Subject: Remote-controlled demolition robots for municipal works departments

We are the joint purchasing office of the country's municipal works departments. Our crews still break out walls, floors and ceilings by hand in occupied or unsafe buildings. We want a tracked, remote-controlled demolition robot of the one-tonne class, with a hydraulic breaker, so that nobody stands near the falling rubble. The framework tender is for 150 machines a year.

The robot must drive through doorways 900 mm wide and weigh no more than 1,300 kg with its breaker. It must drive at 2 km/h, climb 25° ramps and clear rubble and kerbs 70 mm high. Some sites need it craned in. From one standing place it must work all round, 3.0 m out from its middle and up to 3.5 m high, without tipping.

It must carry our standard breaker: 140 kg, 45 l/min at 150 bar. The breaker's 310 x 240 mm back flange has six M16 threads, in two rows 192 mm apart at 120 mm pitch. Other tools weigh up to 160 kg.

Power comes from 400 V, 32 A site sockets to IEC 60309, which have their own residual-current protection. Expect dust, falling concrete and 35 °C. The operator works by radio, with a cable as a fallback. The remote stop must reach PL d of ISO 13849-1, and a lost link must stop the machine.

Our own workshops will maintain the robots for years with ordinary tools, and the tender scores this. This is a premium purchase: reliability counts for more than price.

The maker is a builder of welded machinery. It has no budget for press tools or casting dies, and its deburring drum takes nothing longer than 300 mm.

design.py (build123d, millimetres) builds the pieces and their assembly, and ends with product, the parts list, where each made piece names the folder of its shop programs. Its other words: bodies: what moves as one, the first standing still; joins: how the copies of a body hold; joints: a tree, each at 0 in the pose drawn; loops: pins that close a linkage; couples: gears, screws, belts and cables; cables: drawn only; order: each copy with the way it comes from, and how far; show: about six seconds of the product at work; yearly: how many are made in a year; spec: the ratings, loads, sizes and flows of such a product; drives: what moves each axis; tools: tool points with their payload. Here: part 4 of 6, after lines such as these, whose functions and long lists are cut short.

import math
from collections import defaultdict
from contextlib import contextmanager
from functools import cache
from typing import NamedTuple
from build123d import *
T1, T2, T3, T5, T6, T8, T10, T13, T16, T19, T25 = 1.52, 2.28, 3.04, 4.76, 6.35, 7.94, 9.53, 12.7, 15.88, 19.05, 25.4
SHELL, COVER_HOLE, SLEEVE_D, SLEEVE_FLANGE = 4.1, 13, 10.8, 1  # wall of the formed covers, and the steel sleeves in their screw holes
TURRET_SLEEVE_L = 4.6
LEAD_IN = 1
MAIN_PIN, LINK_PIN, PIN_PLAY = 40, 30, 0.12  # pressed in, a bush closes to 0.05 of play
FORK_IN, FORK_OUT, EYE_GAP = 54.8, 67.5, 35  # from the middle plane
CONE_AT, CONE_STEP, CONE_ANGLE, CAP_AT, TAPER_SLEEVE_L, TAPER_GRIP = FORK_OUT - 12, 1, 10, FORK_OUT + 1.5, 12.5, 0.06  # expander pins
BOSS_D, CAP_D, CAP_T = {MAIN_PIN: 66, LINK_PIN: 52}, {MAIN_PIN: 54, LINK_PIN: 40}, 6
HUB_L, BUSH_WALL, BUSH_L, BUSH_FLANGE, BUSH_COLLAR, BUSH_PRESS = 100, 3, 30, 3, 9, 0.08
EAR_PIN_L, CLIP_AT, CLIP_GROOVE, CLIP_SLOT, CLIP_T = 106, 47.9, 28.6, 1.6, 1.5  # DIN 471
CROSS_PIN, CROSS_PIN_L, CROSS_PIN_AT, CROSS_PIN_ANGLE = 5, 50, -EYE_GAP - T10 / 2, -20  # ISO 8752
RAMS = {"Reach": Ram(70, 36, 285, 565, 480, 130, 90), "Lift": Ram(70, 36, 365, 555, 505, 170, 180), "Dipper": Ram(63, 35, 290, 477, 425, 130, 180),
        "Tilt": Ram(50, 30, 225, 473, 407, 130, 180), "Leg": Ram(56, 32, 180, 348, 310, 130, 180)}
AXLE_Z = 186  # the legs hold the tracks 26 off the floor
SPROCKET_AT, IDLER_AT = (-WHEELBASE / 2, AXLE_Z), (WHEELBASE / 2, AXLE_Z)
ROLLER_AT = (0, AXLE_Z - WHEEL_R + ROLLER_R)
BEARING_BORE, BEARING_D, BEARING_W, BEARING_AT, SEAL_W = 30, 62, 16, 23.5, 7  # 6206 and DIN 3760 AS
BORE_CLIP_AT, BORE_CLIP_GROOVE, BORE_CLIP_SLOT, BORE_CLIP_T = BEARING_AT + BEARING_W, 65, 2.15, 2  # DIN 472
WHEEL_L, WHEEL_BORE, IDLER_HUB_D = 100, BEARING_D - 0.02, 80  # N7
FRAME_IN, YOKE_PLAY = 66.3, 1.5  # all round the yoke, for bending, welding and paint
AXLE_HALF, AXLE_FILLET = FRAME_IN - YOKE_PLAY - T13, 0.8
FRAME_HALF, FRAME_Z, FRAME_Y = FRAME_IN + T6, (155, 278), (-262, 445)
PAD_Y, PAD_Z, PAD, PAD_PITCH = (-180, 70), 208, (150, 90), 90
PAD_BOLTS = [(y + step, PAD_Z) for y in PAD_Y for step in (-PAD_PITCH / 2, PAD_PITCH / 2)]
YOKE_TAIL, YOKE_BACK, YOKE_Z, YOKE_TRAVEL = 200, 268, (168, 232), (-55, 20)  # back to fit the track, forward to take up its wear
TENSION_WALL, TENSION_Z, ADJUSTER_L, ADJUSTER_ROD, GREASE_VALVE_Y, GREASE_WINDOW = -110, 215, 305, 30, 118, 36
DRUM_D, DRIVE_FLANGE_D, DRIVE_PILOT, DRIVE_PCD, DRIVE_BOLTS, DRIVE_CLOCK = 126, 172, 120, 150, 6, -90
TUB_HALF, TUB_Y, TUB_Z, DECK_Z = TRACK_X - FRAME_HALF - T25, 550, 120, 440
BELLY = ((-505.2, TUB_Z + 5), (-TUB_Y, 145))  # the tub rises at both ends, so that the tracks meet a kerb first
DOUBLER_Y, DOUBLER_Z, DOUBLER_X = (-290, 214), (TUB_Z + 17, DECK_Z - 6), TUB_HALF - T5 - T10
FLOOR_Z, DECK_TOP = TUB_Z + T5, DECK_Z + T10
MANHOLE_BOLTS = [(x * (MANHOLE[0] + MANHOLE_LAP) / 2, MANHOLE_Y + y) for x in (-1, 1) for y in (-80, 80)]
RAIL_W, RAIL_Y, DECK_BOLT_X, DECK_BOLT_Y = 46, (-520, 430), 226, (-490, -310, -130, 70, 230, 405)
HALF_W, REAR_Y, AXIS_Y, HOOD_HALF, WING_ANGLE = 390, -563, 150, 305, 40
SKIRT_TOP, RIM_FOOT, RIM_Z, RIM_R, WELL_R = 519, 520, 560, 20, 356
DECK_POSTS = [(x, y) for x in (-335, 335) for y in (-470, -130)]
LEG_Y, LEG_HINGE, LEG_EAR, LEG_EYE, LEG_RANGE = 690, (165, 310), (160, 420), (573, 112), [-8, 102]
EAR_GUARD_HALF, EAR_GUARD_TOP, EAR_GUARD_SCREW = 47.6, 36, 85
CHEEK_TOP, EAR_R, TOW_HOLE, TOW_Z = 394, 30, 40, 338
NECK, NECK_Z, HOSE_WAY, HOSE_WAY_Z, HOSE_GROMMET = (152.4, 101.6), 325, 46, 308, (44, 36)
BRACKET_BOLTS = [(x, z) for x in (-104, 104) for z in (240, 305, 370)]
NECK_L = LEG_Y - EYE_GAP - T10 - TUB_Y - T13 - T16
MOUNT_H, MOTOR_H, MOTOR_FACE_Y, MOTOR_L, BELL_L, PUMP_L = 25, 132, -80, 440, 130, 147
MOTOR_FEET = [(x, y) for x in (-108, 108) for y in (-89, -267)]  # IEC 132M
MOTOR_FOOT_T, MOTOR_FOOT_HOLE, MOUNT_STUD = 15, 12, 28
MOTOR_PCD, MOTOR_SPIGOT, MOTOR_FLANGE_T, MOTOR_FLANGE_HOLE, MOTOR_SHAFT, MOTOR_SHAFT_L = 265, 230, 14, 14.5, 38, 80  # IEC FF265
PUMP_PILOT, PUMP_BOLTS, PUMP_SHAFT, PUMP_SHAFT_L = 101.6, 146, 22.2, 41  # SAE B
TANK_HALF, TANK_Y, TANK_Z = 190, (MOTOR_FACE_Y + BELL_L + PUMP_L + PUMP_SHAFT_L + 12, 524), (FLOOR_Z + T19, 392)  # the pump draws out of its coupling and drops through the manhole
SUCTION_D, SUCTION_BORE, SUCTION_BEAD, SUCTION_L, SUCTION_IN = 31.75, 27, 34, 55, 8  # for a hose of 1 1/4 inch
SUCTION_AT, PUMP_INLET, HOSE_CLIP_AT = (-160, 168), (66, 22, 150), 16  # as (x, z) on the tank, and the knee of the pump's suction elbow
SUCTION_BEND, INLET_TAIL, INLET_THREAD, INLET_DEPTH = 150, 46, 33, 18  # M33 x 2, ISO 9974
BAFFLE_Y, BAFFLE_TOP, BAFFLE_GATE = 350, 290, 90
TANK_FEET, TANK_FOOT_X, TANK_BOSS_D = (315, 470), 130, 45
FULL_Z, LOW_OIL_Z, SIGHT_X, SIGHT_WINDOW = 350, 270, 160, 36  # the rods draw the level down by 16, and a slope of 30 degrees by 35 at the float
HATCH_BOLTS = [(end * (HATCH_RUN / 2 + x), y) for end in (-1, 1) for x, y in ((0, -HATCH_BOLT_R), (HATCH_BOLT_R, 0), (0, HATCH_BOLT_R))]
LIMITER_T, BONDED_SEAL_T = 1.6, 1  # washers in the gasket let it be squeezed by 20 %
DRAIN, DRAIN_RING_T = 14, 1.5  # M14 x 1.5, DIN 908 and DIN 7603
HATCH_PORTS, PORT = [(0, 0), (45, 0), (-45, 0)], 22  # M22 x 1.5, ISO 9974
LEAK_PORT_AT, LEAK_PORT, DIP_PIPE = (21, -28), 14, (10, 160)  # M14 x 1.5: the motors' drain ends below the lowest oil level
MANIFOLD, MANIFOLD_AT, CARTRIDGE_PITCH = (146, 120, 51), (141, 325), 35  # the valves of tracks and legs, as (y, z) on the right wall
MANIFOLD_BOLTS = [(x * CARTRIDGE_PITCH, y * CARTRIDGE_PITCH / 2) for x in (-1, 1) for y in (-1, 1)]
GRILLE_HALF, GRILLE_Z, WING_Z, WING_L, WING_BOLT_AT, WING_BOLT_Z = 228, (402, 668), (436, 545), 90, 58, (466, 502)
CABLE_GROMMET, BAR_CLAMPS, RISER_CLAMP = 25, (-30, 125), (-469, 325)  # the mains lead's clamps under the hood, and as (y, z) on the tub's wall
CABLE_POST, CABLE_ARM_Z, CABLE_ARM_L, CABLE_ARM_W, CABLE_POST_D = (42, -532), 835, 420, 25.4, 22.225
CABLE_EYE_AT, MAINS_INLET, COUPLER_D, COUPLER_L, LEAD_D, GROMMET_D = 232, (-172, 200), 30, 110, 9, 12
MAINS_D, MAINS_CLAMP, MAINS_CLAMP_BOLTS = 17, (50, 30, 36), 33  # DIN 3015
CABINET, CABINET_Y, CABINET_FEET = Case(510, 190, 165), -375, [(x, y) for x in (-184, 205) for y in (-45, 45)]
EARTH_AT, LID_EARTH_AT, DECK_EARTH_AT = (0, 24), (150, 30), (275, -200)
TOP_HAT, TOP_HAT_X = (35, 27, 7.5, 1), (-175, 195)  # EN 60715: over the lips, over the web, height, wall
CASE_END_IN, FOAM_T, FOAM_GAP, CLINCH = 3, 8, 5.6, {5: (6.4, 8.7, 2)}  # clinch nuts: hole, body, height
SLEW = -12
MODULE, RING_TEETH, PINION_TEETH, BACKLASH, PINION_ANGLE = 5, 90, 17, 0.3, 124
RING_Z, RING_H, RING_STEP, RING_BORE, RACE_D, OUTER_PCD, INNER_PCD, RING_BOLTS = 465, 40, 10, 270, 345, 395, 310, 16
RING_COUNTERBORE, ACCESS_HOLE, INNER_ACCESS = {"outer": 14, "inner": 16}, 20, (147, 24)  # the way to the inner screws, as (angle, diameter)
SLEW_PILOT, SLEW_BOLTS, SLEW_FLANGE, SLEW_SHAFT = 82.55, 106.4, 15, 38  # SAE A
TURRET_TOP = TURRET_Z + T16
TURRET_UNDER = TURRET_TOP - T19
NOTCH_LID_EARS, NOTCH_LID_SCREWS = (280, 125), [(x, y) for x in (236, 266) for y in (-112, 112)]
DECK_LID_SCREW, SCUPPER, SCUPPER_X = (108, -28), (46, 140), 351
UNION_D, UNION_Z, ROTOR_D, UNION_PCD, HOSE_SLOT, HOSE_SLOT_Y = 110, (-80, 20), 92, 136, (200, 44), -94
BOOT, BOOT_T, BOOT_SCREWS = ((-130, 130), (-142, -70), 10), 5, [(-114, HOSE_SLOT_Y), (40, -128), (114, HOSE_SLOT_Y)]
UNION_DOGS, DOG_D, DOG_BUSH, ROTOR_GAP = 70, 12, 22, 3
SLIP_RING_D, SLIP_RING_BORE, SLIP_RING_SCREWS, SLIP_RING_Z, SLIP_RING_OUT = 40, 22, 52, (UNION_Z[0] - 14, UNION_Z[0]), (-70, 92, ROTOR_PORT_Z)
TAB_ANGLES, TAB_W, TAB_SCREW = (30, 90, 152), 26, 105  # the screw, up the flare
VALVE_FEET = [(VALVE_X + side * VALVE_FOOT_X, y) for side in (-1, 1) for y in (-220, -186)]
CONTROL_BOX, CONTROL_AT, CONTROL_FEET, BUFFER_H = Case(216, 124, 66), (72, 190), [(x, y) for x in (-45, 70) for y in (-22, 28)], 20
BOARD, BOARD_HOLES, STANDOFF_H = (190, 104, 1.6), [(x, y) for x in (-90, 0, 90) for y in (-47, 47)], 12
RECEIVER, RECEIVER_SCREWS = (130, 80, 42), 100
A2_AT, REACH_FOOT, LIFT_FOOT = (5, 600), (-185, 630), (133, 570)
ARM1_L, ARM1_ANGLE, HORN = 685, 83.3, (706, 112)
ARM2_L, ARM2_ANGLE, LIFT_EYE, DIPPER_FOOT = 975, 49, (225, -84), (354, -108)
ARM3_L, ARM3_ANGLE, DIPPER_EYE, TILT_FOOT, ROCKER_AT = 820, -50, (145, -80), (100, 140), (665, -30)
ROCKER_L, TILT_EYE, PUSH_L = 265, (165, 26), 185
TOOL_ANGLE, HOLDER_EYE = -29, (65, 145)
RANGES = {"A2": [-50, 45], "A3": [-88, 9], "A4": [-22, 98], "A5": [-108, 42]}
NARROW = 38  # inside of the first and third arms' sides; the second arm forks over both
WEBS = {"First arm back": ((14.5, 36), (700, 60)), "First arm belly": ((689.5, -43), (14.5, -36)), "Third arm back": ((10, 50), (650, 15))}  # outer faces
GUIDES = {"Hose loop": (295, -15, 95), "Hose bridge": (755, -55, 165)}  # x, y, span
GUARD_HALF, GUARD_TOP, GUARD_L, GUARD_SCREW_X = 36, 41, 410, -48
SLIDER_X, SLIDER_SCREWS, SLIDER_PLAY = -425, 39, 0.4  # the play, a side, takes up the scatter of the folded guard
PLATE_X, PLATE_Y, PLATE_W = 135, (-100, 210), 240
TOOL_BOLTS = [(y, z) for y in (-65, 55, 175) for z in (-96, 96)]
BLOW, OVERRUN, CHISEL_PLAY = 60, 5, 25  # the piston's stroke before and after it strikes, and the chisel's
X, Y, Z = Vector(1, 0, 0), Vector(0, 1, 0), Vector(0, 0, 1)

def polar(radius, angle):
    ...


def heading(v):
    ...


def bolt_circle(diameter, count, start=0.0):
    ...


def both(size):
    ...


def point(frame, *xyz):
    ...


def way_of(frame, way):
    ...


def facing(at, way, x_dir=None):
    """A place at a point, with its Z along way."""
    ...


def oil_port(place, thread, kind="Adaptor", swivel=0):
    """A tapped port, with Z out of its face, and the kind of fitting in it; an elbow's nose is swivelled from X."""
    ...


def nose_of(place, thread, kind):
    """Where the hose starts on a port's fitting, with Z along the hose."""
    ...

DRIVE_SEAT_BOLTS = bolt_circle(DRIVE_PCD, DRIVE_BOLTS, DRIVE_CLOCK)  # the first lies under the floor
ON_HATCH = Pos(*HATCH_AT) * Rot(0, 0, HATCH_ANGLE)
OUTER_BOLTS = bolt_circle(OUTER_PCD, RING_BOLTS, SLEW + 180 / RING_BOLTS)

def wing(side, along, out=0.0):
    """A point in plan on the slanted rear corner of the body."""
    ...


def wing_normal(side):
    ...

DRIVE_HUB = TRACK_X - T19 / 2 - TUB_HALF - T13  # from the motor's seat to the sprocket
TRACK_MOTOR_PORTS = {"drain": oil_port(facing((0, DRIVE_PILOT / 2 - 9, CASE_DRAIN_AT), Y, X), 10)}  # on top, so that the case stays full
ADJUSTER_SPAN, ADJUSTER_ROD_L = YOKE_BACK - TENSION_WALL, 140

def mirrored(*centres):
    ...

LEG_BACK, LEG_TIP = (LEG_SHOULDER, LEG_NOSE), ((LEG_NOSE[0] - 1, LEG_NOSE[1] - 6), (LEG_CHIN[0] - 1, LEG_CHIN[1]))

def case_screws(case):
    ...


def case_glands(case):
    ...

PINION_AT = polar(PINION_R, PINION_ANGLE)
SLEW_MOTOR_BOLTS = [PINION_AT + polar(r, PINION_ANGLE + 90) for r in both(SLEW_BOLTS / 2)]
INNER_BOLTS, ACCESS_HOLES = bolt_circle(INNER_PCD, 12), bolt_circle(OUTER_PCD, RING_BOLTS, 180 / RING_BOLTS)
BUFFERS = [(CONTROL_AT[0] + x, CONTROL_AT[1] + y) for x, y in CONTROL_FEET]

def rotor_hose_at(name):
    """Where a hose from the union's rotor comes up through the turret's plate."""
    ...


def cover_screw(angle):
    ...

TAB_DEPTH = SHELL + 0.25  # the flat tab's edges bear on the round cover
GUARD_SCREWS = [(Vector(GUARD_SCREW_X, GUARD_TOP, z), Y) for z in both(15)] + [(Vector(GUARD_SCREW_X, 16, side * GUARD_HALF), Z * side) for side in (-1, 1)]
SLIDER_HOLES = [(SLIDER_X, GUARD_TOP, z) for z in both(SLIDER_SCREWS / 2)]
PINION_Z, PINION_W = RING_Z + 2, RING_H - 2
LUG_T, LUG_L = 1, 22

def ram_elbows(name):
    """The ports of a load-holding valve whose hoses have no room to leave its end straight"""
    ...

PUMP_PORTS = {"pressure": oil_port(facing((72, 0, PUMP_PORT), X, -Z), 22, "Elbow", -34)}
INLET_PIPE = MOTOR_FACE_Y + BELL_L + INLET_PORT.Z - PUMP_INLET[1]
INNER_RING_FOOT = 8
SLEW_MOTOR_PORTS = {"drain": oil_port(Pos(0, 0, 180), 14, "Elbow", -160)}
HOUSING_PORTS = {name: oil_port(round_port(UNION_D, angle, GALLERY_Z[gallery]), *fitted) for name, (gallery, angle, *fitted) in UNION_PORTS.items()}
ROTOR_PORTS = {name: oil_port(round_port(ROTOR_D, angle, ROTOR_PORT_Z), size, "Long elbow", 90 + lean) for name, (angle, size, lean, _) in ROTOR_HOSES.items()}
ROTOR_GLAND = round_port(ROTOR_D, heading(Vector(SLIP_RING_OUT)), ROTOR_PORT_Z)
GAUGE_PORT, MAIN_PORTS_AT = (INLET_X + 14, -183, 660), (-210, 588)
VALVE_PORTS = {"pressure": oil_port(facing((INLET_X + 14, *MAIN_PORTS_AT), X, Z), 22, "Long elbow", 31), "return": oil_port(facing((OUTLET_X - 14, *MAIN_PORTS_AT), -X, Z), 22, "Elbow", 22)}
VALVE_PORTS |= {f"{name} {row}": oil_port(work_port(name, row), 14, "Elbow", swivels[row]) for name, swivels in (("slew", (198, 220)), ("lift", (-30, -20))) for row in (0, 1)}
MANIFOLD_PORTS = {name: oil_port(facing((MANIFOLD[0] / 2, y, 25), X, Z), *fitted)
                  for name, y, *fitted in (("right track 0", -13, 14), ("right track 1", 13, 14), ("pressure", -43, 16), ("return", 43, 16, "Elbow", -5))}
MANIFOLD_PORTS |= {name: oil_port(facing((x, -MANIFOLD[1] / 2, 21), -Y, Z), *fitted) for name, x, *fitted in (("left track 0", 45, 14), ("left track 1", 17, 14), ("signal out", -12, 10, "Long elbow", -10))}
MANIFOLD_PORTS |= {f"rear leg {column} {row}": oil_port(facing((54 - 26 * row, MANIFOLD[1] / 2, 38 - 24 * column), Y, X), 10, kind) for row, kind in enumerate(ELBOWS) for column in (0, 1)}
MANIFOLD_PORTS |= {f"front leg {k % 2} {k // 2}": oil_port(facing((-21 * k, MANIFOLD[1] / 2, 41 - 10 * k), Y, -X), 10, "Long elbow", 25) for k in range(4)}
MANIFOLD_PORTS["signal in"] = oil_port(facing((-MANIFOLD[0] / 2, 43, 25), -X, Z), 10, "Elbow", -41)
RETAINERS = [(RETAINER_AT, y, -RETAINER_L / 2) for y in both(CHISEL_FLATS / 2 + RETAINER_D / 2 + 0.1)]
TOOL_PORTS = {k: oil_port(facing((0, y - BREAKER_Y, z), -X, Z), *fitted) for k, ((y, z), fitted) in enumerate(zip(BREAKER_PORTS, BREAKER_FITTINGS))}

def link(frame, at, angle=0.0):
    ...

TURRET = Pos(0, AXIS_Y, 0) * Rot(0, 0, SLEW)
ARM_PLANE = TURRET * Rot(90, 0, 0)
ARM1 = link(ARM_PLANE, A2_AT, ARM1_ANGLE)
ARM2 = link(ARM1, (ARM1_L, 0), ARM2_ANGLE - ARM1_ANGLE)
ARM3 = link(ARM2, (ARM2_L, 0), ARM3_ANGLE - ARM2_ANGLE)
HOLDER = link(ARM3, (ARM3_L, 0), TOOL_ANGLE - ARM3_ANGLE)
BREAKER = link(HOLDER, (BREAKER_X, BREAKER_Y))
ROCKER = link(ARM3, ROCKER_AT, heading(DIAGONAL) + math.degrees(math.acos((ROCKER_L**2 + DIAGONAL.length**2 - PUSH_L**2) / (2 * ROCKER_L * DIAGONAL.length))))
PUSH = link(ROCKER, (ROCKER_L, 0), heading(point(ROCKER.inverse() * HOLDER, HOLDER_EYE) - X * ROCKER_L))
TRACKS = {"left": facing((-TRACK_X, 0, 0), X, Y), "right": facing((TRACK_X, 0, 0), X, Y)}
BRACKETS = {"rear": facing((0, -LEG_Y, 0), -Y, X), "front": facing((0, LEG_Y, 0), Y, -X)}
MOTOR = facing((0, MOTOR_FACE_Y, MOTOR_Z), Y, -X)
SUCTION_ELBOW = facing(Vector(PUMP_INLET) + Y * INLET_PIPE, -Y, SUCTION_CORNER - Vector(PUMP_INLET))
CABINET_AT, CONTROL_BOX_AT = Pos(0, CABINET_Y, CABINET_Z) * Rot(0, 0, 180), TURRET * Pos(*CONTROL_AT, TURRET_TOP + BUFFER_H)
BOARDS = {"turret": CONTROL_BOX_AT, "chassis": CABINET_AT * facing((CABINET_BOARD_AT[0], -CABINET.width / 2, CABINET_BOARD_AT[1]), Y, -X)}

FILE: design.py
GEAR_RAIL = CABINET_AT * Pos(0, 0, T2 + TOP_HAT[2]) * Rot(-90, 0, 0)
CHASSIS_VALVES = facing((DOUBLER_X, *MANIFOLD_AT), -X, -Y)
HATCH = ON_HATCH * Pos(0, 0, TANK_Z[1] + T10 + LIMITER_T)
DRAIN_ELBOW = oil_port(HATCH * Pos(*LEAK_PORT_AT, T8), LEAK_PORT, "Elbow", -117)
MAINS_GLAND = facing((MAINS_INLET[0], -TUB_Y, MAINS_INLET[1]), Y, X)
RISER = Vector(T5 - TUB_HALF + MAINS_CLAMP[0] / 2 + 4, *RISER_CLAMP)
MAINS_PLUG, HANGING_COUPLER, END_COUPLER = facing((-1290, -540, 33), polar(1, -55)), Pos(-415, CABLE_POST[1], 682), facing((-1315, -340, COUPLER_D / 2), polar(1, 15))
EARTH_STUDS = {end: CABINET_AT * facing((end * (CABINET.length / 2 - T6 - CASE_END_IN), *EARTH_AT), X * -end, Z) for end in (-1, 1)}
EARTH_STUDS |= {"outside": CABINET_AT * facing((CASE_END_IN - CABINET.length / 2, *EARTH_AT), -X, -Y), "lid": CABINET_AT * facing((*LID_EARTH_AT, CABINET.height), -Z, X),
                "deck": facing((*DECK_EARTH_AT, DECK_TOP), Z, -Y)}
HERE, FLIP = Location(), Rot(180, 0, 0)

# ================================================================ the copies, in their order of assembly
PLACES, BODIES, BARRELS, FORK_BORES = defaultdict(list), defaultdict(list, chassis=[]), {}, []
GLANDS, NOSES = {}, {}
JOINS, JOINTS, LOOPS, COUPLES, DRIVES, STEPS = [], [], [], [], [], [[]]
KIND = {MAIN_PIN: "Main", LINK_PIN: "Link"}


def put(name, body, places, way=Z, travel=60, **how):
    """Places copies of a piece and lists their steps. They come from way, in the piece's own coordinates."""
    copies, last = [], None
    for place in places:
        PLACES[name].append(place)
        copies.append(f"{name}-{len(PLACES[name])}")
        if last is None or (way_of(place, way) - last).length > 1e-6:
            last = way_of(place, way)
            STEPS[-1].append({"put": [], "from": last, "travel": travel, **how})
        STEPS[-1][-1]["put"].append(copies[-1])
    BODIES[body] += copies
    return copies


def unit(parts, way=Z, travel=60):
    """A bought unit, whose parts (name, body, place) go in together."""
    copies = [put(name, body, [place], way, travel)[0] for name, body, place in parts]
    del STEPS[-1][1 - len(parts):]
    STEPS[-1][-1]["put"] = copies
    return copies


@contextmanager
def group(name, way, travel, **how):
    """What is built on the bench and then goes in as one."""
    STEPS.append([])
    yield
    steps = STEPS.pop()
    STEPS[-1] += [{"group": name, "steps": steps}, {"put": [f"@{name}"], "from": way, "travel": travel, **how}]


def join(these, those, how="weld"):
    """Welds are MAG fillets, laid in a jig before painting; those of the tank and its feet run all round, oil-tight."""
    JOINS.extend([a, b, how] for a in these for b in those)
    return these


def joint(name, on, moves, frame, kind="hinge", **more):
    JOINTS.append({"name": name, "type": kind, "on": on, "moves": moves, "at": frame.position, "axis": way_of(frame, Z if kind == "hinge" else X), **more})


def drive(name, by, rated, peak, speed, **more):
    """A cylinder is rated at 180 bar, or 130 for the three arms, on its shortest lever under load; its peak is on the longest. Its brake is its load-holding valve"""
    DRIVES.append({"joint": name, "by": by, "rated": rated, "peak": peak, "speed": speed, **more})


def ends(frame, offset):
    """Two places that face outward, on either side of a frame's middle plane."""
    return [frame * Pos(0, 0, offset), frame * FLIP * Pos(0, 0, offset)]


def side_plate(name, body, frame, side, inside, thickness, bosses=(), bores=(), **way_in):
    """One side of a fork, with its bosses (name, centre) welded in, and the centres of the bores in the plate itself."""
    copy = put(name, body, [frame * Pos(0, 0, inside if side > 0 else -inside - thickness)], **{"way": Z * side, **way_in})
    eyes = [(centre, copy) for centre in bores]
    for boss, centre in bosses:
        eyes.append((centre, join(put(boss, body, [ends(link(frame, centre), EYE_GAP if boss == "Eye boss" else FORK_IN)[side < 0]]), copy)))
    FORK_BORES.extend((point(frame, *centre, side * FORK_OUT), eye) for centre, eye in eyes)
    return copy


def web_place(frame, start, end):
    return link(frame, start, heading(Vector(end) - Vector(start))) * Rot(90, 0, 0)


def bush(hub, body, frame, size):
    join(put(f"{KIND[size]} bush", body, ends(frame, HUB_L / 2), travel=40), hub, "press")
    put(f"{KIND[size]} shim", body, ends(frame, HUB_L / 2 + BUSH_FLANGE), travel=10)  # picked to suit the fork, and stuck on with grease until the pin is in
    put("Grease nipple", body, [frame * facing((BOSS_D[size] / 2, 0, 0), X)], travel=12)


def wheel_bearings(hub, wheel, carrier, frame):
    """Two ball bearings on the axle, each behind a circlip and a seal, packed with grease for life."""
    for k, end in enumerate(ends(frame, 0)):
        if k:
            put("Wheel axle", carrier, [end], travel=110)
        rings = end * Pos(0, 0, BEARING_AT)
        join(unit([("Bearing outer ring", wheel, rings), ("Bearing inner ring", carrier, rings)], travel=40)[:1], hub, "press")
        put("Bore circlip", wheel, [end * Pos(0, 0, BORE_CLIP_AT)], travel=20)
    join(put("Wheel seal", wheel, ends(frame, WHEEL_L / 2 - LEAD_IN), travel=20), hub, "press")


def adaptors(name, body, frame, ports):
    """Screws its adaptor or elbow into each of a unit's ports."""
    for key, (place, size, kind) in ports.items():
        put(f"{kind} M{size}", body, [frame * place], travel=20)
        NOSES[name, key] = (body, frame * nose_of(place, size, kind))


def cable_glands(body, places):
    put("Cable gland", body, places.values(), travel=20)
    GLANDS.update(places)


def mains_clamp(place, way=Z):
    put("Mains clamp", "chassis", [place], way)
    put("Cap screw M6x50", "chassis", [place * Pos(x, 0, MAINS_CLAMP[2] + 3) for x in both(MAINS_CLAMP_BOLTS / 2)])


def pin(body, frame, size):
    put(f"{KIND[size]} pin", body, [frame], travel=140)
    for end in ends(frame, 0):
        _, eye = min(FORK_BORES, key=lambda bore: (bore[0] - point(end, 0, 0, FORK_OUT)).length)
        join(put(f"{KIND[size]} taper sleeve", body, [end], travel=20), eye, "press")  # wedged tight by the cone
    put(f"{KIND[size]} cap", body, ends(frame, CAP_AT), travel=15)
    put("Bolt M12x25", body, ends(frame, CAP_AT + CAP_T), travel=30)


def cylinder(kind, name, on, foot, moves, eye, way, travel, rod_turn=HERE):
    """A cylinder from the pin at foot to the pin at eye, with its swing, its stroke and the loop that it closes."""
    ram, span = RAMS[kind], point(foot.inverse(), eye.position)
    BARRELS[name] = barrel = foot * Rot(0, 0, heading(span))
    joint(f"{name} swing", on, f"{name} barrel", barrel)
    joint(f"{name} stroke", f"{name} barrel", f"{name} rod", barrel, "slide", range=[ram.closed - span.length, ram.closed + ram.stroke - span.length])
    LOOPS.append({"between": [f"{name} rod", moves], "at": eye.position, "axis": way_of(foot, Z)})
    parts = [(f"{kind} cylinder", f"{name} barrel", barrel), (f"{kind} rod", f"{name} rod", barrel * Pos(span.length, 0) * rod_turn)]
    copies = unit(parts, way, travel)
    adaptors(name, f"{name} barrel", barrel, ram_elbows(kind))
    return copies


def screw_cover(body, places, spacer="Cover sleeve"):
    """The screws bear on sleeves, so the plastic carries no preload."""
    put(spacer, body, places, travel=10)
    put("Screw M8x16", body, [place * Pos(0, 0, SLEEVE_FLANGE) for place in places], travel=20)


def earth_point(name, fastener):
    """A toothed washer bites through the paint under the lug."""
    for layer, piece in enumerate(("Lock washer", "Earth lug", fastener)):
        put(piece, "chassis", [EARTH_STUDS[name] * Pos(0, 0, layer * LUG_T)], travel=30)


def hose_clip(place, spigot):
    join(unit([("Hose clip", "chassis", place), ("Hose clip worm", "chassis", place)], travel=40)[:1], spigot, "clamp")


def fit_tub():
    tub = put("Tub", "chassis", [HERE])
    for name, turn in (("Tail plate", HERE), ("Nose plate", Rot(0, 0, 180))):
        belly = join(put("Belly plate", "chassis", [turn * web_place(Plane.YZ.location, *BELLY)], -Z), tub)
        join(put(name, "chassis", [turn * facing((0, -TUB_Y, 0), -Y, X)]), tub + belly)
    join(put("Wall doubler", "chassis", [Plane.YZ.offset(x).location for x in (DOUBLER_X, -DOUBLER_X - T10)], Y, 320), tub)
    join(put("Deck rail", "chassis", [Pos(0, 0, DECK_Z - T16), Pos(0, 0, DECK_Z) * Rot(0, 180, 0)], X), tub)
    join(put("Drive ring", "chassis", [drive_seat(side, 0) for side in (-1, 1)]), tub)
    join(put("Weld nut", "chassis", [Pos(*p, FLOOR_Z) for p in MANHOLE_BOLTS]), tub)
    clamp = Pos(MAINS_INLET[0], -TUB_Y - T13 - MAINS_CLAMP[1] / 2 - 3, MAINS_INLET[1] - MAINS_CLAMP[2] / 2)
    join(put("Clamp shelf", "chassis", [clamp * Pos(0, 0, -T10)], -Y), ["Tail plate-1"])
    riser = facing(RISER - Y * (MAINS_CLAMP[2] / 2), Y, X)
    join(put("Clamp shelf", "chassis", [riser * Pos(0, 0, -T10)], X), tub)
    cable_glands("chassis", {"inlet": MAINS_GLAND})
    mains_clamp(clamp, -Y)
    mains_clamp(riser)


def drive_seat(side, out):
    return facing((side * (TUB_HALF + out), *SPROCKET_AT), X * side, Y * side)


def fit_track(name, side):
    frame, across = TRACKS[name], facing((0, 0, 0), X, -Z)
    roller, idler = link(frame, ROLLER_AT), link(frame, IDLER_AT)
    yoke, foot = f"{name} yoke", frame * facing((TENSION_WALL, TENSION_Z, 0), X, Z * side)
    with group(f"{name} track frame", X * side, 250):
        channel = put("Track frame", "chassis", [frame])
        join(put("Frame pad", "chassis", [ends(link(frame, (y, PAD_Z)), FRAME_HALF)[side > 0] for y in PAD_Y]), channel)
        for arm in (1, -1):
            join(side_plate("Roller hanger", "chassis", frame, arm, FRAME_IN - T13, T13, way=-Y, travel=120), channel)
        for piece in ("Upper slide", "Lower slide"):
            join(put(piece, "chassis", [frame * Pos(0, 0, z) for z in (FRAME_IN - T13, -FRAME_IN)], -Y, 120), channel)
        join(put("Tension wall", "chassis", [frame * Pos(TENSION_WALL - T19, 0) * across], -Y, 120), channel)
        with group(f"{name} roller", -Z, 150):
            wheel_bearings(put("Roller", f"{name} roller", [roller]), f"{name} roller", "chassis", roller)
        put("Axle shim", "chassis", [roller * Pos(0, 0, z) for z in (AXLE_HALF, -AXLE_HALF - YOKE_PLAY)], -Y, 90)
        put("Bolt M16x35", "chassis", ends(roller, FRAME_IN), travel=40)
        with group(yoke, Y, 600):
            back = put("Yoke back", yoke, [frame * Pos(YOKE_BACK, 0) * across])
            for arm in (-1, 1):
                join(side_plate("Yoke arm", yoke, frame, arm, AXLE_HALF, T13), back)
            adjuster = unit([("Track adjuster", "chassis", foot), ("Adjuster rod", yoke, foot)], -Z, 100)
            put("Bolt M12x25", yoke, [foot * Pos(0, 0, ADJUSTER_SPAN + T13)], travel=30)
            with group(f"{name} idler", Y, 200):
                hub = put("Idler hub", f"{name} idler", [idler])
                rim = join(put("Idler", f"{name} idler", [idler * Pos(0, 0, -T19 / 2)], travel=70), hub)
                wheel_bearings(hub, f"{name} idler", yoke, idler)
            put("Bolt M16x35", yoke, ends(idler, AXLE_HALF + T13), travel=40)
        put("Bolt M12x35", "chassis", [foot * Pos(0, 0, -T19) * FLIP], travel=180)
    put("Bolt M16x35", "chassis", [facing((side * DOUBLER_X, *p), X * -side) for p in PAD_BOLTS])
    motor = drive_seat(side, T13)
    parts = unit([("Track motor", "chassis", motor), ("Track motor hub", f"{name} sprocket", motor)], travel=120)
    put("Bolt M10x30", "chassis", [motor * Pos(*p, -T13 - T5) * FLIP for p in DRIVE_SEAT_BOLTS[1:]], path=[X * (-100 * side), Z * 400])
    put("Cap screw M10x25", "chassis", [motor * Pos(*DRIVE_SEAT_BOLTS[0], -T13) * FLIP])
    adaptors(f"{name} track motor", "chassis", motor, TRACK_MOTOR_PORTS)
    sprocket = put("Sprocket", f"{name} sprocket", [motor * Pos(0, 0, DRIVE_HUB)], travel=100)
    put("Bolt M10x35", f"{name} sprocket", [motor * Pos(*p, DRIVE_HUB + T19) for p in bolt_circle(DRIVE_PCD, DRIVE_BOLTS)], travel=40)
    track = put("Rubber track", "chassis", [frame * Pos(0, AXLE_Z)], in_place="wound")  # endless: with the grease let out and the yoke slid back, its horns pass over the idler
    joint(f"{name} track", "chassis", f"{name} sprocket", link(frame, SPROCKET_AT) * FLIP)
    joint(f"{name} tensioner", "chassis", yoke, link(frame, (YOKE_BACK, TENSION_Z)), "slide", range=[YOKE_TRAVEL[0], 0], holds_by=adjuster)  # forward, the taut track stops it
    for wheel, on, place in (("idler", yoke, idler), ("roller", "chassis", roller)):
        joint(f"{name} {wheel}", on, f"{name} {wheel}", place * FLIP)  # the track turns the roller too
    COUPLES.append({"follows": f"{name} idler", "drive": f"{name} track", "between": rim + sprocket, "belt": track[0]})
    drive(f"{name} track", parts, 550, 620, 298, brake=True)

def fit_outriggers(end, sides):
    frame = BRACKETS[end]
    legs, flange = dict(zip(sides, (frame, frame * Rot(0, 180, 0)))), -EYE_GAP - T10 - NECK_L
    with group(f"{end} outriggers", way_of(frame, Z), 200):
        neck = join(put("Bracket neck", "chassis", [frame * Pos(0, NECK_Z, flange)]), put("Bracket flange", "chassis", [frame * Pos(0, 0, flange - T16)], -Z))
        cheeks = join(put("Inner cheek", "chassis", [frame * Pos(0, 0, -EYE_GAP - T10)]), neck)
        ties = put("Bracket tie", "chassis", [frame * Pos(0, z) * Rot(90, 0, 0) for z in (CHEEK_TOP - 6, 283)], Y, 80)
        cheeks += side_plate("Bracket cheek", "chassis", frame, 1, EYE_GAP, T10)
        hubs = [link(leg, LEG_HINGE, -90) for leg in legs.values()]
        copies = put("Link hub", "chassis", hubs[:1], Z, 110) + put("Link hub", "chassis", hubs[1:], -Z, 110)
        join(ties + copies, cheeks)
        for copy, hub in zip(copies, hubs):
            bush([copy], "chassis", hub, LINK_PIN)
        put("Hose grommet", "chassis", [frame * Pos(0, HOSE_WAY_Z, -EYE_GAP - T10) * FLIP], travel=110)
        for side, leg in legs.items():
            name, ear = f"{end} {side} leg", link(leg, LEG_EAR)
            joint(name, "chassis", name, link(leg, LEG_HINGE), range=LEG_RANGE)
            drive(name, cylinder("Leg", name, "chassis", ear, name, link(leg, LEG_EYE), Y, 150), 3300, 4900, 25, brake=True)
            outward = HERE if leg is frame else FLIP
            put("Ear guard", f"{name} barrel", [BARRELS[name]], Y, 110)
            crossed = ear * Rot(0, 0, CROSS_PIN_ANGLE) * outward
            shaft = put("Ear pin", "chassis", [crossed], travel=110)
            join(put("Spring pin", "chassis", [crossed * facing((0, 0, CROSS_PIN_AT), -X)], travel=70), shaft, "press")
            put("Circlip", "chassis", ends(ear, CLIP_AT), travel=12)
            put("Screw M6x10", f"{name} barrel", ends(link(BARRELS[name], (EAR_GUARD_SCREW, 0)), EAR_GUARD_HALF), travel=15)
            with group(name, way_of(leg, Vector(1, 1).normalized()), 300):
                walls = put("Leg back", name, [web_place(leg, *LEG_BACK)]) + put("Leg tip", name, [web_place(leg, *LEG_TIP)], -Z)
                plates = [side_plate("Leg side", name, leg, s, FORK_IN, T6, [("Leg boss", LEG_HINGE), ("Eye boss", LEG_EYE)])[0] for s in (-1, 1)]
                join(walls + put("Leg sole", name, [leg * Pos(0, T10) * Rot(90, 0, 0)]), plates)
            for centre in (LEG_HINGE, LEG_EYE):
                pin(name, link(leg, centre) * outward, LINK_PIN)
    put("Bolt M16x30", "chassis", [frame * Pos(*p, flange - T16 - T13) * FLIP for p in BRACKET_BOLTS], travel=35)


def fit_power_unit():
    pump = MOTOR * Pos(0, 0, BELL_L)
    with group("chassis valves", Z, 250):
        put("Chassis valves", "chassis", [CHASSIS_VALVES])
        adaptors("manifold", "chassis", CHASSIS_VALVES, MANIFOLD_PORTS)
    put("Cap screw M8x60", "chassis", [CHASSIS_VALVES * Pos(*p, MANIFOLD[2]) for p in MANIFOLD_BOLTS], travel=120)
    with group("power unit", Z, 400):
        motor = unit([("Motor", "chassis", MOTOR), ("Motor rotor", "pump shaft", MOTOR)])
        coupling = join(put("Coupling", "pump shaft", [MOTOR]), motor[1:], "press")  # each half is keyed and held by a set screw
        put("Bell housing", "chassis", [MOTOR], travel=130)
        put("Bolt M12x45", "chassis", [MOTOR * Pos(*p, 16) for p in bolt_circle(MOTOR_PCD, 4, 45)])
        for p in bolt_circle(MOTOR_PCD, 4, 45):
            put("Flange nut", "chassis", [MOTOR * Pos(*p, -MOTOR_FLANGE_T) * FLIP], path=[way_of(MOTOR, -Z * 17), way_of(MOTOR, Vector(p))])
        with group("pump", Y, 60):
            join(unit([("Pump", "chassis", pump), ("Pump rotor", "pump shaft", pump)])[1:], coupling, "press")
            hose_clip(SUCTION_ELBOW * facing((INLET_TAIL - HOSE_CLIP_AT, 0, INLET_PIPE), X, -Z), put("Suction elbow", "chassis", [SUCTION_ELBOW]))
        put("Bolt M12x30", "chassis", [pump * Pos(x, 0, 14) * Rot(0, 0, 30) for x in both(PUMP_BOLTS / 2)], travel=35)
        adaptors("pump", "chassis", pump, PUMP_PORTS)
        put("Motor mount", "chassis", [Pos(x, MOTOR_FACE_Y + y, FLOOR_Z) for x, y in MOTOR_FEET], -Z)
        put("Foot nut", "chassis", [Pos(x, MOTOR_FACE_Y + y, FLOOR_Z + MOUNT_H + MOTOR_FOOT_T) for x, y in MOTOR_FEET], travel=15)
    put("Screw M10x16", "chassis", [Pos(x, MOTOR_FACE_Y + y, TUB_Z) * FLIP for x, y in MOTOR_FEET], travel=25)
    joint("motor", "chassis", "pump shaft", MOTOR)
    drive("motor", motor, 49, 120, 17580)  # 15 kW at 2930 rpm
    with group("tank", Z, 400):
        shell = put("Tank shell", "chassis", [HERE])
        sides = join(put("Tank back", "chassis", [facing(Y * TANK_Y[0], -Y, X)]) + put("Tank front", "chassis", [facing(Y * TANK_Y[1], Y, -X)]), shell)
        join(put("Tank baffle", "chassis", [facing(Y * BAFFLE_Y, -Y, X)], Y, 260), shell)
        join(put("Tank foot", "chassis", [Pos(x, y, FLOOR_Z) for x in both(TANK_FOOT_X) for y in TANK_FEET], -Z), shell)
        join(put("Drain boss", "chassis", [Pos(0, y, TANK_Z[0] - T16) for y in TANK_FEET], -Z), shell)
        sight = facing((SIGHT_X, TANK_Y[1] + T3, FULL_Z), Y)
        join(put("Sight boss", "chassis", [sight]), sides[1:])
        outlet = facing((SUCTION_AT[0], TANK_Y[0] + SUCTION_IN, SUCTION_AT[1]), -Y, -Z)
        stub = join(put("Suction stub", "chassis", [outlet]), sides[:1])
        join(put("Tank top", "chassis", [Pos(0, 0, TANK_Z[1])]), shell + sides)
        hose_clip(outlet * Pos(0, 0, SUCTION_L - HOSE_CLIP_AT), stub)
        bolts = [HATCH * Pos(*p) for p in HATCH_BOLTS]
        put("Hatch gasket", "chassis", [HATCH * Pos(0, 0, -LIMITER_T)])
        put("Gasket limiter", "chassis", [bolt * Pos(0, 0, -LIMITER_T) for bolt in bolts])
        put("Tank hatch", "chassis", [HATCH])
        put("Bonded seal", "chassis", [bolt * Pos(0, 0, T8) for bolt in bolts])
        put("Bolt M6x20", "chassis", [bolt * Pos(0, 0, T8 + BONDED_SEAL_T) for bolt in bolts])
        put("Sight glass", "chassis", [sight * Pos(0, 0, T10)])
        for name, z in (("Drain ring", TANK_Z[0] - T16), ("Drain plug", TANK_Z[0] - T16 - DRAIN_RING_T)):
            put(name, "chassis", [Pos(0, y, z) * FLIP for y in TANK_FEET])
        for name, port in zip(("Breather", "Level switch", "Return elbow"), HATCH_PORTS):
            put(name, "chassis", [HATCH * Pos(*port, T8)], travel=260)
        put("Drain elbow", "chassis", DRAIN_ELBOW[:1], travel=260)
    put("Screw M10x16", "chassis", [Pos(x, y, TUB_Z) * FLIP for x in both(TANK_FOOT_X) for y in TANK_FEET], travel=25)


def fit_deck():
    centre, rotor = Pos(0, AXIS_Y, DECK_TOP), TURRET * Pos(0, 0, DECK_TOP)
    with group("deck", Z, 150):
        deck = put("Deck", "chassis", [Pos(0, 0, DECK_Z)])
        skirt = put("Skirt", "chassis", [HERE], travel=150)
        join(put("Weld nut", "chassis", [facing((*wing(side, WING_BOLT_AT, -T5), z), -wing_normal(side)) for side in (-1, 1) for z in WING_BOLT_Z], travel=20), skirt)
        join(put("Ring seat", "chassis", [centre]) + put("Deck post", "chassis", [Pos(*p, DECK_TOP) for p in DECK_POSTS]) + skirt, deck)
        with group("rotary union", Z, 200):
            swivel = unit([("Union housing", "chassis", centre), ("Union rotor", "turret", rotor)])
            join(unit([("Slip ring stator", "chassis", centre), ("Slip ring rotor", "turret", centre)], -Z)[1:], swivel[1:], "press")  # a sliding fit, turned by a dog
            put("Screw M5x10", "chassis", [centre * Pos(x, 0, SLIP_RING_Z[1] - 3) * FLIP for x in both(SLIP_RING_SCREWS / 2)], travel=25)
        put("Bolt M8x20", "chassis", [centre * Pos(*p, 10) for p in bolt_circle(UNION_PCD, 4, 45)])
        adaptors("union", "chassis", centre, HOUSING_PORTS)
        adaptors("rotor", "turret", rotor, ROTOR_PORTS)
        cable_glands("turret", {"rotor": rotor * ROTOR_GLAND})
    put("Bolt M12x25", "chassis", [Pos(x, y, DECK_TOP) for x in both(DECK_BOLT_X) for y in DECK_BOLT_Y])
    put("Belly cover", "chassis", [Pos(0, 0, TUB_Z - T5)], -Z, 30)
    put("Screw M10x20", "chassis", [Pos(*p, TUB_Z - T5) * FLIP for p in MANHOLE_BOLTS], travel=25)
    put("Deck lid", "chassis", [ON_HATCH * Pos(0, 0, DECK_TOP)])
    put("Screw M6x12", "chassis", [ON_HATCH * Pos(*p, DECK_TOP + T3) for p in mirrored(DECK_LID_SCREW)])
    earth_point("deck", "Earth stud")
    put("Deck cover", "chassis", [HERE], travel=100)
    screw_cover("chassis", [Pos(*p, RIM_Z) for p in DECK_POSTS])


def open_case(name, body, frame, case):
    """A case with its ends welded in; gives the places of its glands."""
    shell = put(name, body, [frame])
    nuts = [frame * facing((x, side * (case.width / 2 - T2), z), Y * -side) for side in (-1, 1) for x, z in case_screws(case)]
    join(put("Clinch nut M5", body, nuts, travel=10), shell, "press")
    walls = [frame * facing((end * (case.length / 2 - T6 - CASE_END_IN), 0, 0), X * end, Y * end) for end in (-1, 1)]
    join(put(f"{name} end", body, walls), shell)
    return [wall * Pos(*p, T6) for wall in walls for p in case_glands(case)]


def lined_lid(name, body, frame, case):
    lid = put(f"{name} lid", body, [frame])
    join(put(f"{name} gasket", body, [frame * Pos(0, 0, case.height - FOAM_T)], -Z), lid, "glue")


def screw_lid(body, frame, case):
    for side in (-1, 1):
        put("Screw M5x8", body, [frame * facing((x, side * (case.width / 2 + T2), z), Y * side) for x, z in case_screws(case)], travel=15)


def press_standoffs(body, case):
    join(put("Standoff", body, [BOARDS[body] * Pos(*p) for p in BOARD_HOLES], -Z), [f"{case}-1"], "press")


def screw_board(body):
    put("Valve driver board", body, [BOARDS[body] * Pos(0, 0, STANDOFF_H)], travel=90)
    put("Screw M3x6", body, [BOARDS[body] * Pos(*p, STANDOFF_H + BOARD[2]) for p in BOARD_HOLES], travel=90)


def fit_turret():
    top, motor, ring = TURRET * Pos(0, 0, TURRET_TOP), link(TURRET, PINION_AT, PINION_ANGLE), Pos(0, AXIS_Y, RING_Z)
    with group("turret", Z, 200):
        base = put("Turret plate", "turret", [TURRET * Pos(0, 0, TURRET_UNDER)])
        for side in (-1, 1):
            join(side_plate("Turret lug", "turret", ARM_PLANE, side, FORK_IN, T10, [("Main boss", A2_AT), ("Eye boss", REACH_FOOT), ("Eye boss", LIFT_FOOT)]), base)
        join(put("Cover tab", "turret", [TURRET * Rot(0, 0, side * a) for side in (-1, 1) for a in TAB_ANGLES]), base)
        join(put("Gear guard", "turret", [TURRET * Pos(0, 0, TURRET_UNDER)], -Z), base)
        inner = ring * Rot(0, 0, SLEW)
        unit([("Slew gear ring", "chassis", ring), ("Slew inner ring", "turret", inner)], -Z, 150)
        put("Cap screw M12x40", "turret", [inner * Pos(*p, INNER_RING_FOOT + RING_COUNTERBORE["inner"]) * FLIP for p in INNER_BOLTS])
        parts = unit([("Slew motor", "turret", motor * Pos(0, 0, TURRET_TOP)), ("Slew motor shaft", "pinion", motor * Pos(0, 0, TURRET_TOP))], travel=100)
        put("Cap screw M12x30", "turret", [top * Pos(p + Z * SLEW_FLANGE) for p in SLEW_MOTOR_BOLTS], travel=35)
        adaptors("slew motor", "turret", motor * Pos(0, 0, TURRET_TOP), SLEW_MOTOR_PORTS)
        put("Drain grommet", "turret", [top * Pos(*rotor_hose_at("drain"))], travel=30)
        put("Slew pinion", "pinion", [motor * Pos(0, 0, PINION_Z)], -Z)
        put("Pinion washer", "pinion", [motor * Pos(0, 0, PINION_Z) * FLIP])
        put("Bolt M8x20", "pinion", [motor * Pos(0, 0, PINION_Z - T5) * FLIP])
    for p in OUTER_BOLTS:
        aside = [Z * 85, Vector(p) * -0.25, Z * 170] if p[0] < 0 else [Z * 255]  # past the slew motor and the lugs' bosses
        put("Cap screw M12x40", "chassis", [ring * Pos(*p, RING_H - RING_COUNTERBORE["outer"])], path=aside)
    join(put("Access plug", "turret", [top * Pos(*p) for p in ACCESS_HOLES], travel=20), base, "press")  # in service, slewing brings each outer screw under one in front of the arm
    cable_glands("turret", {"turret plate": top * Pos(*SLIP_RING_OUT[:2])})
    put("Hose boot", "turret", [top], -Y, 80)
    screw_cover("turret", [top * Pos(*p, SHELL) for p in BOOT_SCREWS])
    put("Notch lid", "turret", [TURRET], path=[Z * 25, way_of(TURRET, X * 16), Z * 150])
    put("Screw M8x16", "turret", [top * Pos(*p, T5) for p in NOTCH_LID_SCREWS], travel=20)
    join(put("Dog bush", "turret", [top * Pos(x, 0, -T19) for x in both(UNION_DOGS / 2)], travel=30), base, "press")
    joint("A1 slew", "chassis", "turret", TURRET * Pos(0, 0, RING_Z + RING_H / 2))
    joint("slew pinion", "turret", "pinion", motor * Pos(0, 0, TURRET_TOP))
    COUPLES.append({"follows": "slew pinion", "drive": "A1 slew", "ratio": RING_TEETH / PINION_TEETH, "between": ["Slew pinion-1", "Slew gear ring-1"]})
    drive("A1 slew", parts, 1700, 2000, 36, brake=True)


def weld_arm(title, frame, inside, bosses, hubs):
    """A box of two sides, back and belly, with hubs (size, centre, angle of the grease nipple) through it."""
    body = title.lower()
    sides = side_plate(f"{title} side", body, frame, -1, inside, T8, bosses)
    walls = []
    for wall in (f"{title} belly", f"{title} back"):
        walls += put(wall, body, [web_place(frame, *WEBS[wall])], Y, 120) if wall in WEBS else put(wall, body, [frame], Z, 120)
    sides += side_plate(f"{title} side", body, frame, 1, inside, T8, bosses)
    join(walls, sides)
    tubes = [join(put(f"{KIND[size]} hub", body, [link(frame, centre, angle)], travel=110), sides) for size, centre, angle in hubs]
    for tube, (size, centre, angle) in zip(tubes, hubs):
        bush(tube, body, link(frame, centre, angle), size)
    return sides


def fit_arm():
    reach_foot, lift_foot, dipper_foot, tilt_foot = link(ARM_PLANE, REACH_FOOT), link(ARM_PLANE, LIFT_FOOT), link(ARM2, DIPPER_FOOT), link(ARM3, TILT_FOOT)
    horn, lift_eye, dipper_eye, tilt_eye = link(ARM1, HORN), link(ARM2, LIFT_EYE), link(ARM3, DIPPER_EYE), link(ROCKER, TILT_EYE)
    joint("A2 first arm", "turret", "first arm", ARM1, range=RANGES["A2"])
    joint("A3 second arm", "first arm", "second arm", ARM2, range=RANGES["A3"], after={"A2 first arm": 22})  # the lift cylinder spans A2 and A3: away from 22, its stroke ends one side of this range sooner
    joint("A4 third arm", "second arm", "third arm", ARM3, range=RANGES["A4"])
    joint("A5 tool tilt", "third arm", "tool", HOLDER, range=RANGES["A5"])
    joint("rocker", "third arm", "rocker", ROCKER)
    joint("push link", "rocker", "push link", PUSH)
    LOOPS.append({"between": ["push link", "tool"], "at": point(HOLDER, HOLDER_EYE), "axis": way_of(HOLDER, Z)})

    with group("first arm", Z, 200):
        weld_arm("First arm", ARM1, NARROW, [("Eye boss", HORN)], [(MAIN_PIN, (0, 0), 120), (MAIN_PIN, (ARM1_L, 0), 0)])
        join(["First arm belly-1", "First arm back-1"], ["Main hub-1"])
    pin("turret", ARM1, MAIN_PIN)
    drive("A2 first arm", cylinder("Reach", "reach", "turret", reach_foot, "first arm", horn, Vector(0.3, 1).normalized(), 150), 4600, 9600, 20, brake=True)
    pin("turret", reach_foot, LINK_PIN)
    pin("first arm", horn, LINK_PIN)

    with group("second arm", way_of(ARM2, X), 200):
        sides = weld_arm("Second arm", ARM2, FORK_IN, [("Main boss", (0, 0)), ("Main boss", (ARM2_L, 0)), ("Eye boss", LIFT_EYE), ("Eye boss", DIPPER_FOOT)], [])
        join(["Second arm belly-1"], ["Second arm back-1"])
        loop, bridge = (ARM2 * Pos(x, y, FORK_IN + T8) for x, y, _ in GUIDES.values())
        bar = put("Bridge bar", "second arm", [bridge])
        join(put("Hose loop", "second arm", [loop]) + bar, sides[1:])
        join(put("Hose bridge", "second arm", [bridge * Pos(0, 0, T6)]), bar)
    pin("second arm", ARM2, MAIN_PIN)
    drive("A3 second arm", cylinder("Lift", "lift", "turret", lift_foot, "second arm", lift_eye, Vector(0.3, -1).normalized(), 80), 6800, 12000, 25, brake=True, **{"with": "A2 first arm"})
    pin("turret", lift_foot, LINK_PIN)
    pin("second arm", lift_eye, LINK_PIN)

    with group("third arm", way_of(ARM2, X), 250):
        weld_arm("Third arm", ARM3, NARROW, [("Eye boss", DIPPER_EYE), ("Eye boss", TILT_FOOT)], [(MAIN_PIN, (0, 0), 130), (MAIN_PIN, (ARM3_L, 0), -60), (LINK_PIN, ROCKER_AT, 45)])
        join(["Third arm belly-1"], ["Main hub-3"])
    pin("second arm", ARM3, MAIN_PIN)
    drive("A4 third arm", cylinder("Dipper", "dipper", "second arm", dipper_foot, "third arm", dipper_eye, Vector(-0.4, -1).normalized(), 70, FLIP), 3000, 6600, 30, brake=True)  # the rod eye's nipple faces away from the belly
    pin("second arm", dipper_foot, LINK_PIN)
    pin("third arm", dipper_eye, LINK_PIN)

    with group("tilt cylinder", way_of(ARM3, Y), 150):
        drive("A5 tool tilt", cylinder("Tilt", "tilt", "third arm", tilt_foot, "rocker", tilt_eye, Y, 150), 1100, 3600, 45, brake=True)
        rod = PLACES["Tilt rod"][0]
        on_rod = GUARD_SCREW_X - 26 - SLIDER_X
        put("Guard slider", "tilt rod", [rod * facing((SLIDER_X - T13 / 2, 0, 0), X, -Z)], path=[way_of(rod, X * on_rod), way_of(rod, Y * 100)])
        put("Rod guard", "tilt rod", [rod], Y, 100)
        put("Screw M8x16", "tilt rod", [rod * facing(at, way) for at, way in GUARD_SCREWS], travel=20)
        put("Screw M5x12", "tilt rod", [rod * facing(at, Y) for at in SLIDER_HOLES])
    pin("third arm", tilt_foot, LINK_PIN)
    for name, side in (("left", -1), ("right", 1)):
        with group(f"{name} rocker", way_of(ROCKER, Z * side), 80):
            side_plate("Rocker", "rocker", ROCKER, side, FORK_IN, T13, [("Eye boss", TILT_EYE)], [(0, 0), (ROCKER_L, 0)])
    pin("rocker", ROCKER, LINK_PIN)
    pin("rocker", tilt_eye, LINK_PIN)
    with group("push link", way_of(ARM3, Y), 200):
        hubs = [link(PUSH, (0, 0), 110), link(PUSH, (PUSH_L, 0), 90)]
        bar = put("Push link", "push link", [PUSH * Pos(0, 0, -T19 / 2)])
        for copy, hub in zip(join(put("Link hub", "push link", hubs, travel=80), bar), hubs):
            bush([copy], "push link", hub, LINK_PIN)
    pin("rocker", PUSH, LINK_PIN)

    with group("tool", way_of(HOLDER, X), 200):
        base = put("Holder plate", "tool", [HOLDER * facing((PLATE_X, 0, 0), X, Y)])
        for side in (-1, 1):
            join(side_plate("Holder lug", "tool", HOLDER, side, FORK_IN, T13, bores=[(0, 0), HOLDER_EYE]), base)
        hammer = unit([("Breaker body", "tool", BREAKER), ("Breaker piston", "piston", BREAKER), ("Chisel", "chisel", BREAKER), *[("Retainer bar", "tool", BREAKER * Pos(p)) for p in RETAINERS]], X)
        join(hammer[3:], hammer[:1], "press")
        put("Bolt M16x35", "tool", [HOLDER * facing((PLATE_X, *p), -X) for p in TOOL_BOLTS], travel=40)
        adaptors("breaker", "tool", BREAKER, TOOL_PORTS)
    pin("tool", HOLDER, MAIN_PIN)
    pin("tool", link(HOLDER, HOLDER_EYE), LINK_PIN)
    joint("blow", "tool", "piston", BREAKER, "slide", range=[-BLOW - OVERRUN, 0], holds_by="load")  # the breaker's own valve works its piston, and the work pushes the chisel back
    joint("chisel", "tool", "chisel", BREAKER, "slide", range=[-CHISEL_PLAY, 0], holds_by="load", after={"blow": -OVERRUN})


def fit_turret_gear():
    top = TURRET * Pos(0, 0, TURRET_TOP)
    put("Valve block", "turret", [TURRET], travel=200)
    put("Bolt M8x25", "turret", [top * Pos(*p, 12) for p in VALVE_FEET])
    put("Pressure sensor", "turret", [TURRET * facing(GAUGE_PORT, X)])
    adaptors("valves", "turret", TURRET, VALVE_PORTS)
    put("Box mount", "turret", [top * Pos(*p, BUFFER_H) * FLIP for p in BUFFERS], -Z)
    with group("control box", Z, 150):
        glands = open_case("Control box", "turret", CONTROL_BOX_AT, CONTROL_BOX)
        press_standoffs("turret", "Control box")
        cable_glands("turret", {"supply": glands[1], "coils": glands[2]})
        put("Blind plug", "turret", glands[::3], travel=20)
    put("Screw M6x10", "turret", [CONTROL_BOX_AT * Pos(*p, T2) for p in CONTROL_FEET], travel=90)
    screw_board("turret")
    with group("control box lid", Z, 80):
        lined_lid("Control box", "turret", CONTROL_BOX_AT, CONTROL_BOX)
        lid = CONTROL_BOX_AT * Pos(0, 0, CONTROL_BOX.height + T2)
        put("Receiver gasket", "turret", [lid])
        put("Gasket limiter", "turret", [lid * Pos(x, 0) for x in both(RECEIVER_SCREWS / 2)])
        put("Radio receiver", "turret", [lid * Pos(0, 0, LIMITER_T)])
        put("Screw M5x10", "turret", [CONTROL_BOX_AT * Pos(x, 0, CONTROL_BOX.height) * FLIP for x in both(RECEIVER_SCREWS / 2)])
    screw_lid("turret", CONTROL_BOX_AT, CONTROL_BOX)
    for name, side in (("Valve cover", -1), ("Control cover", 1)):
        put(name, "turret", [TURRET], Y * side, 320)
        screw_cover("turret", [TURRET * cover_screw(side * a) * Pos(0, 0, TURRET_SLEEVE_L - TAB_DEPTH) for a in TAB_ANGLES], "Turret sleeve")
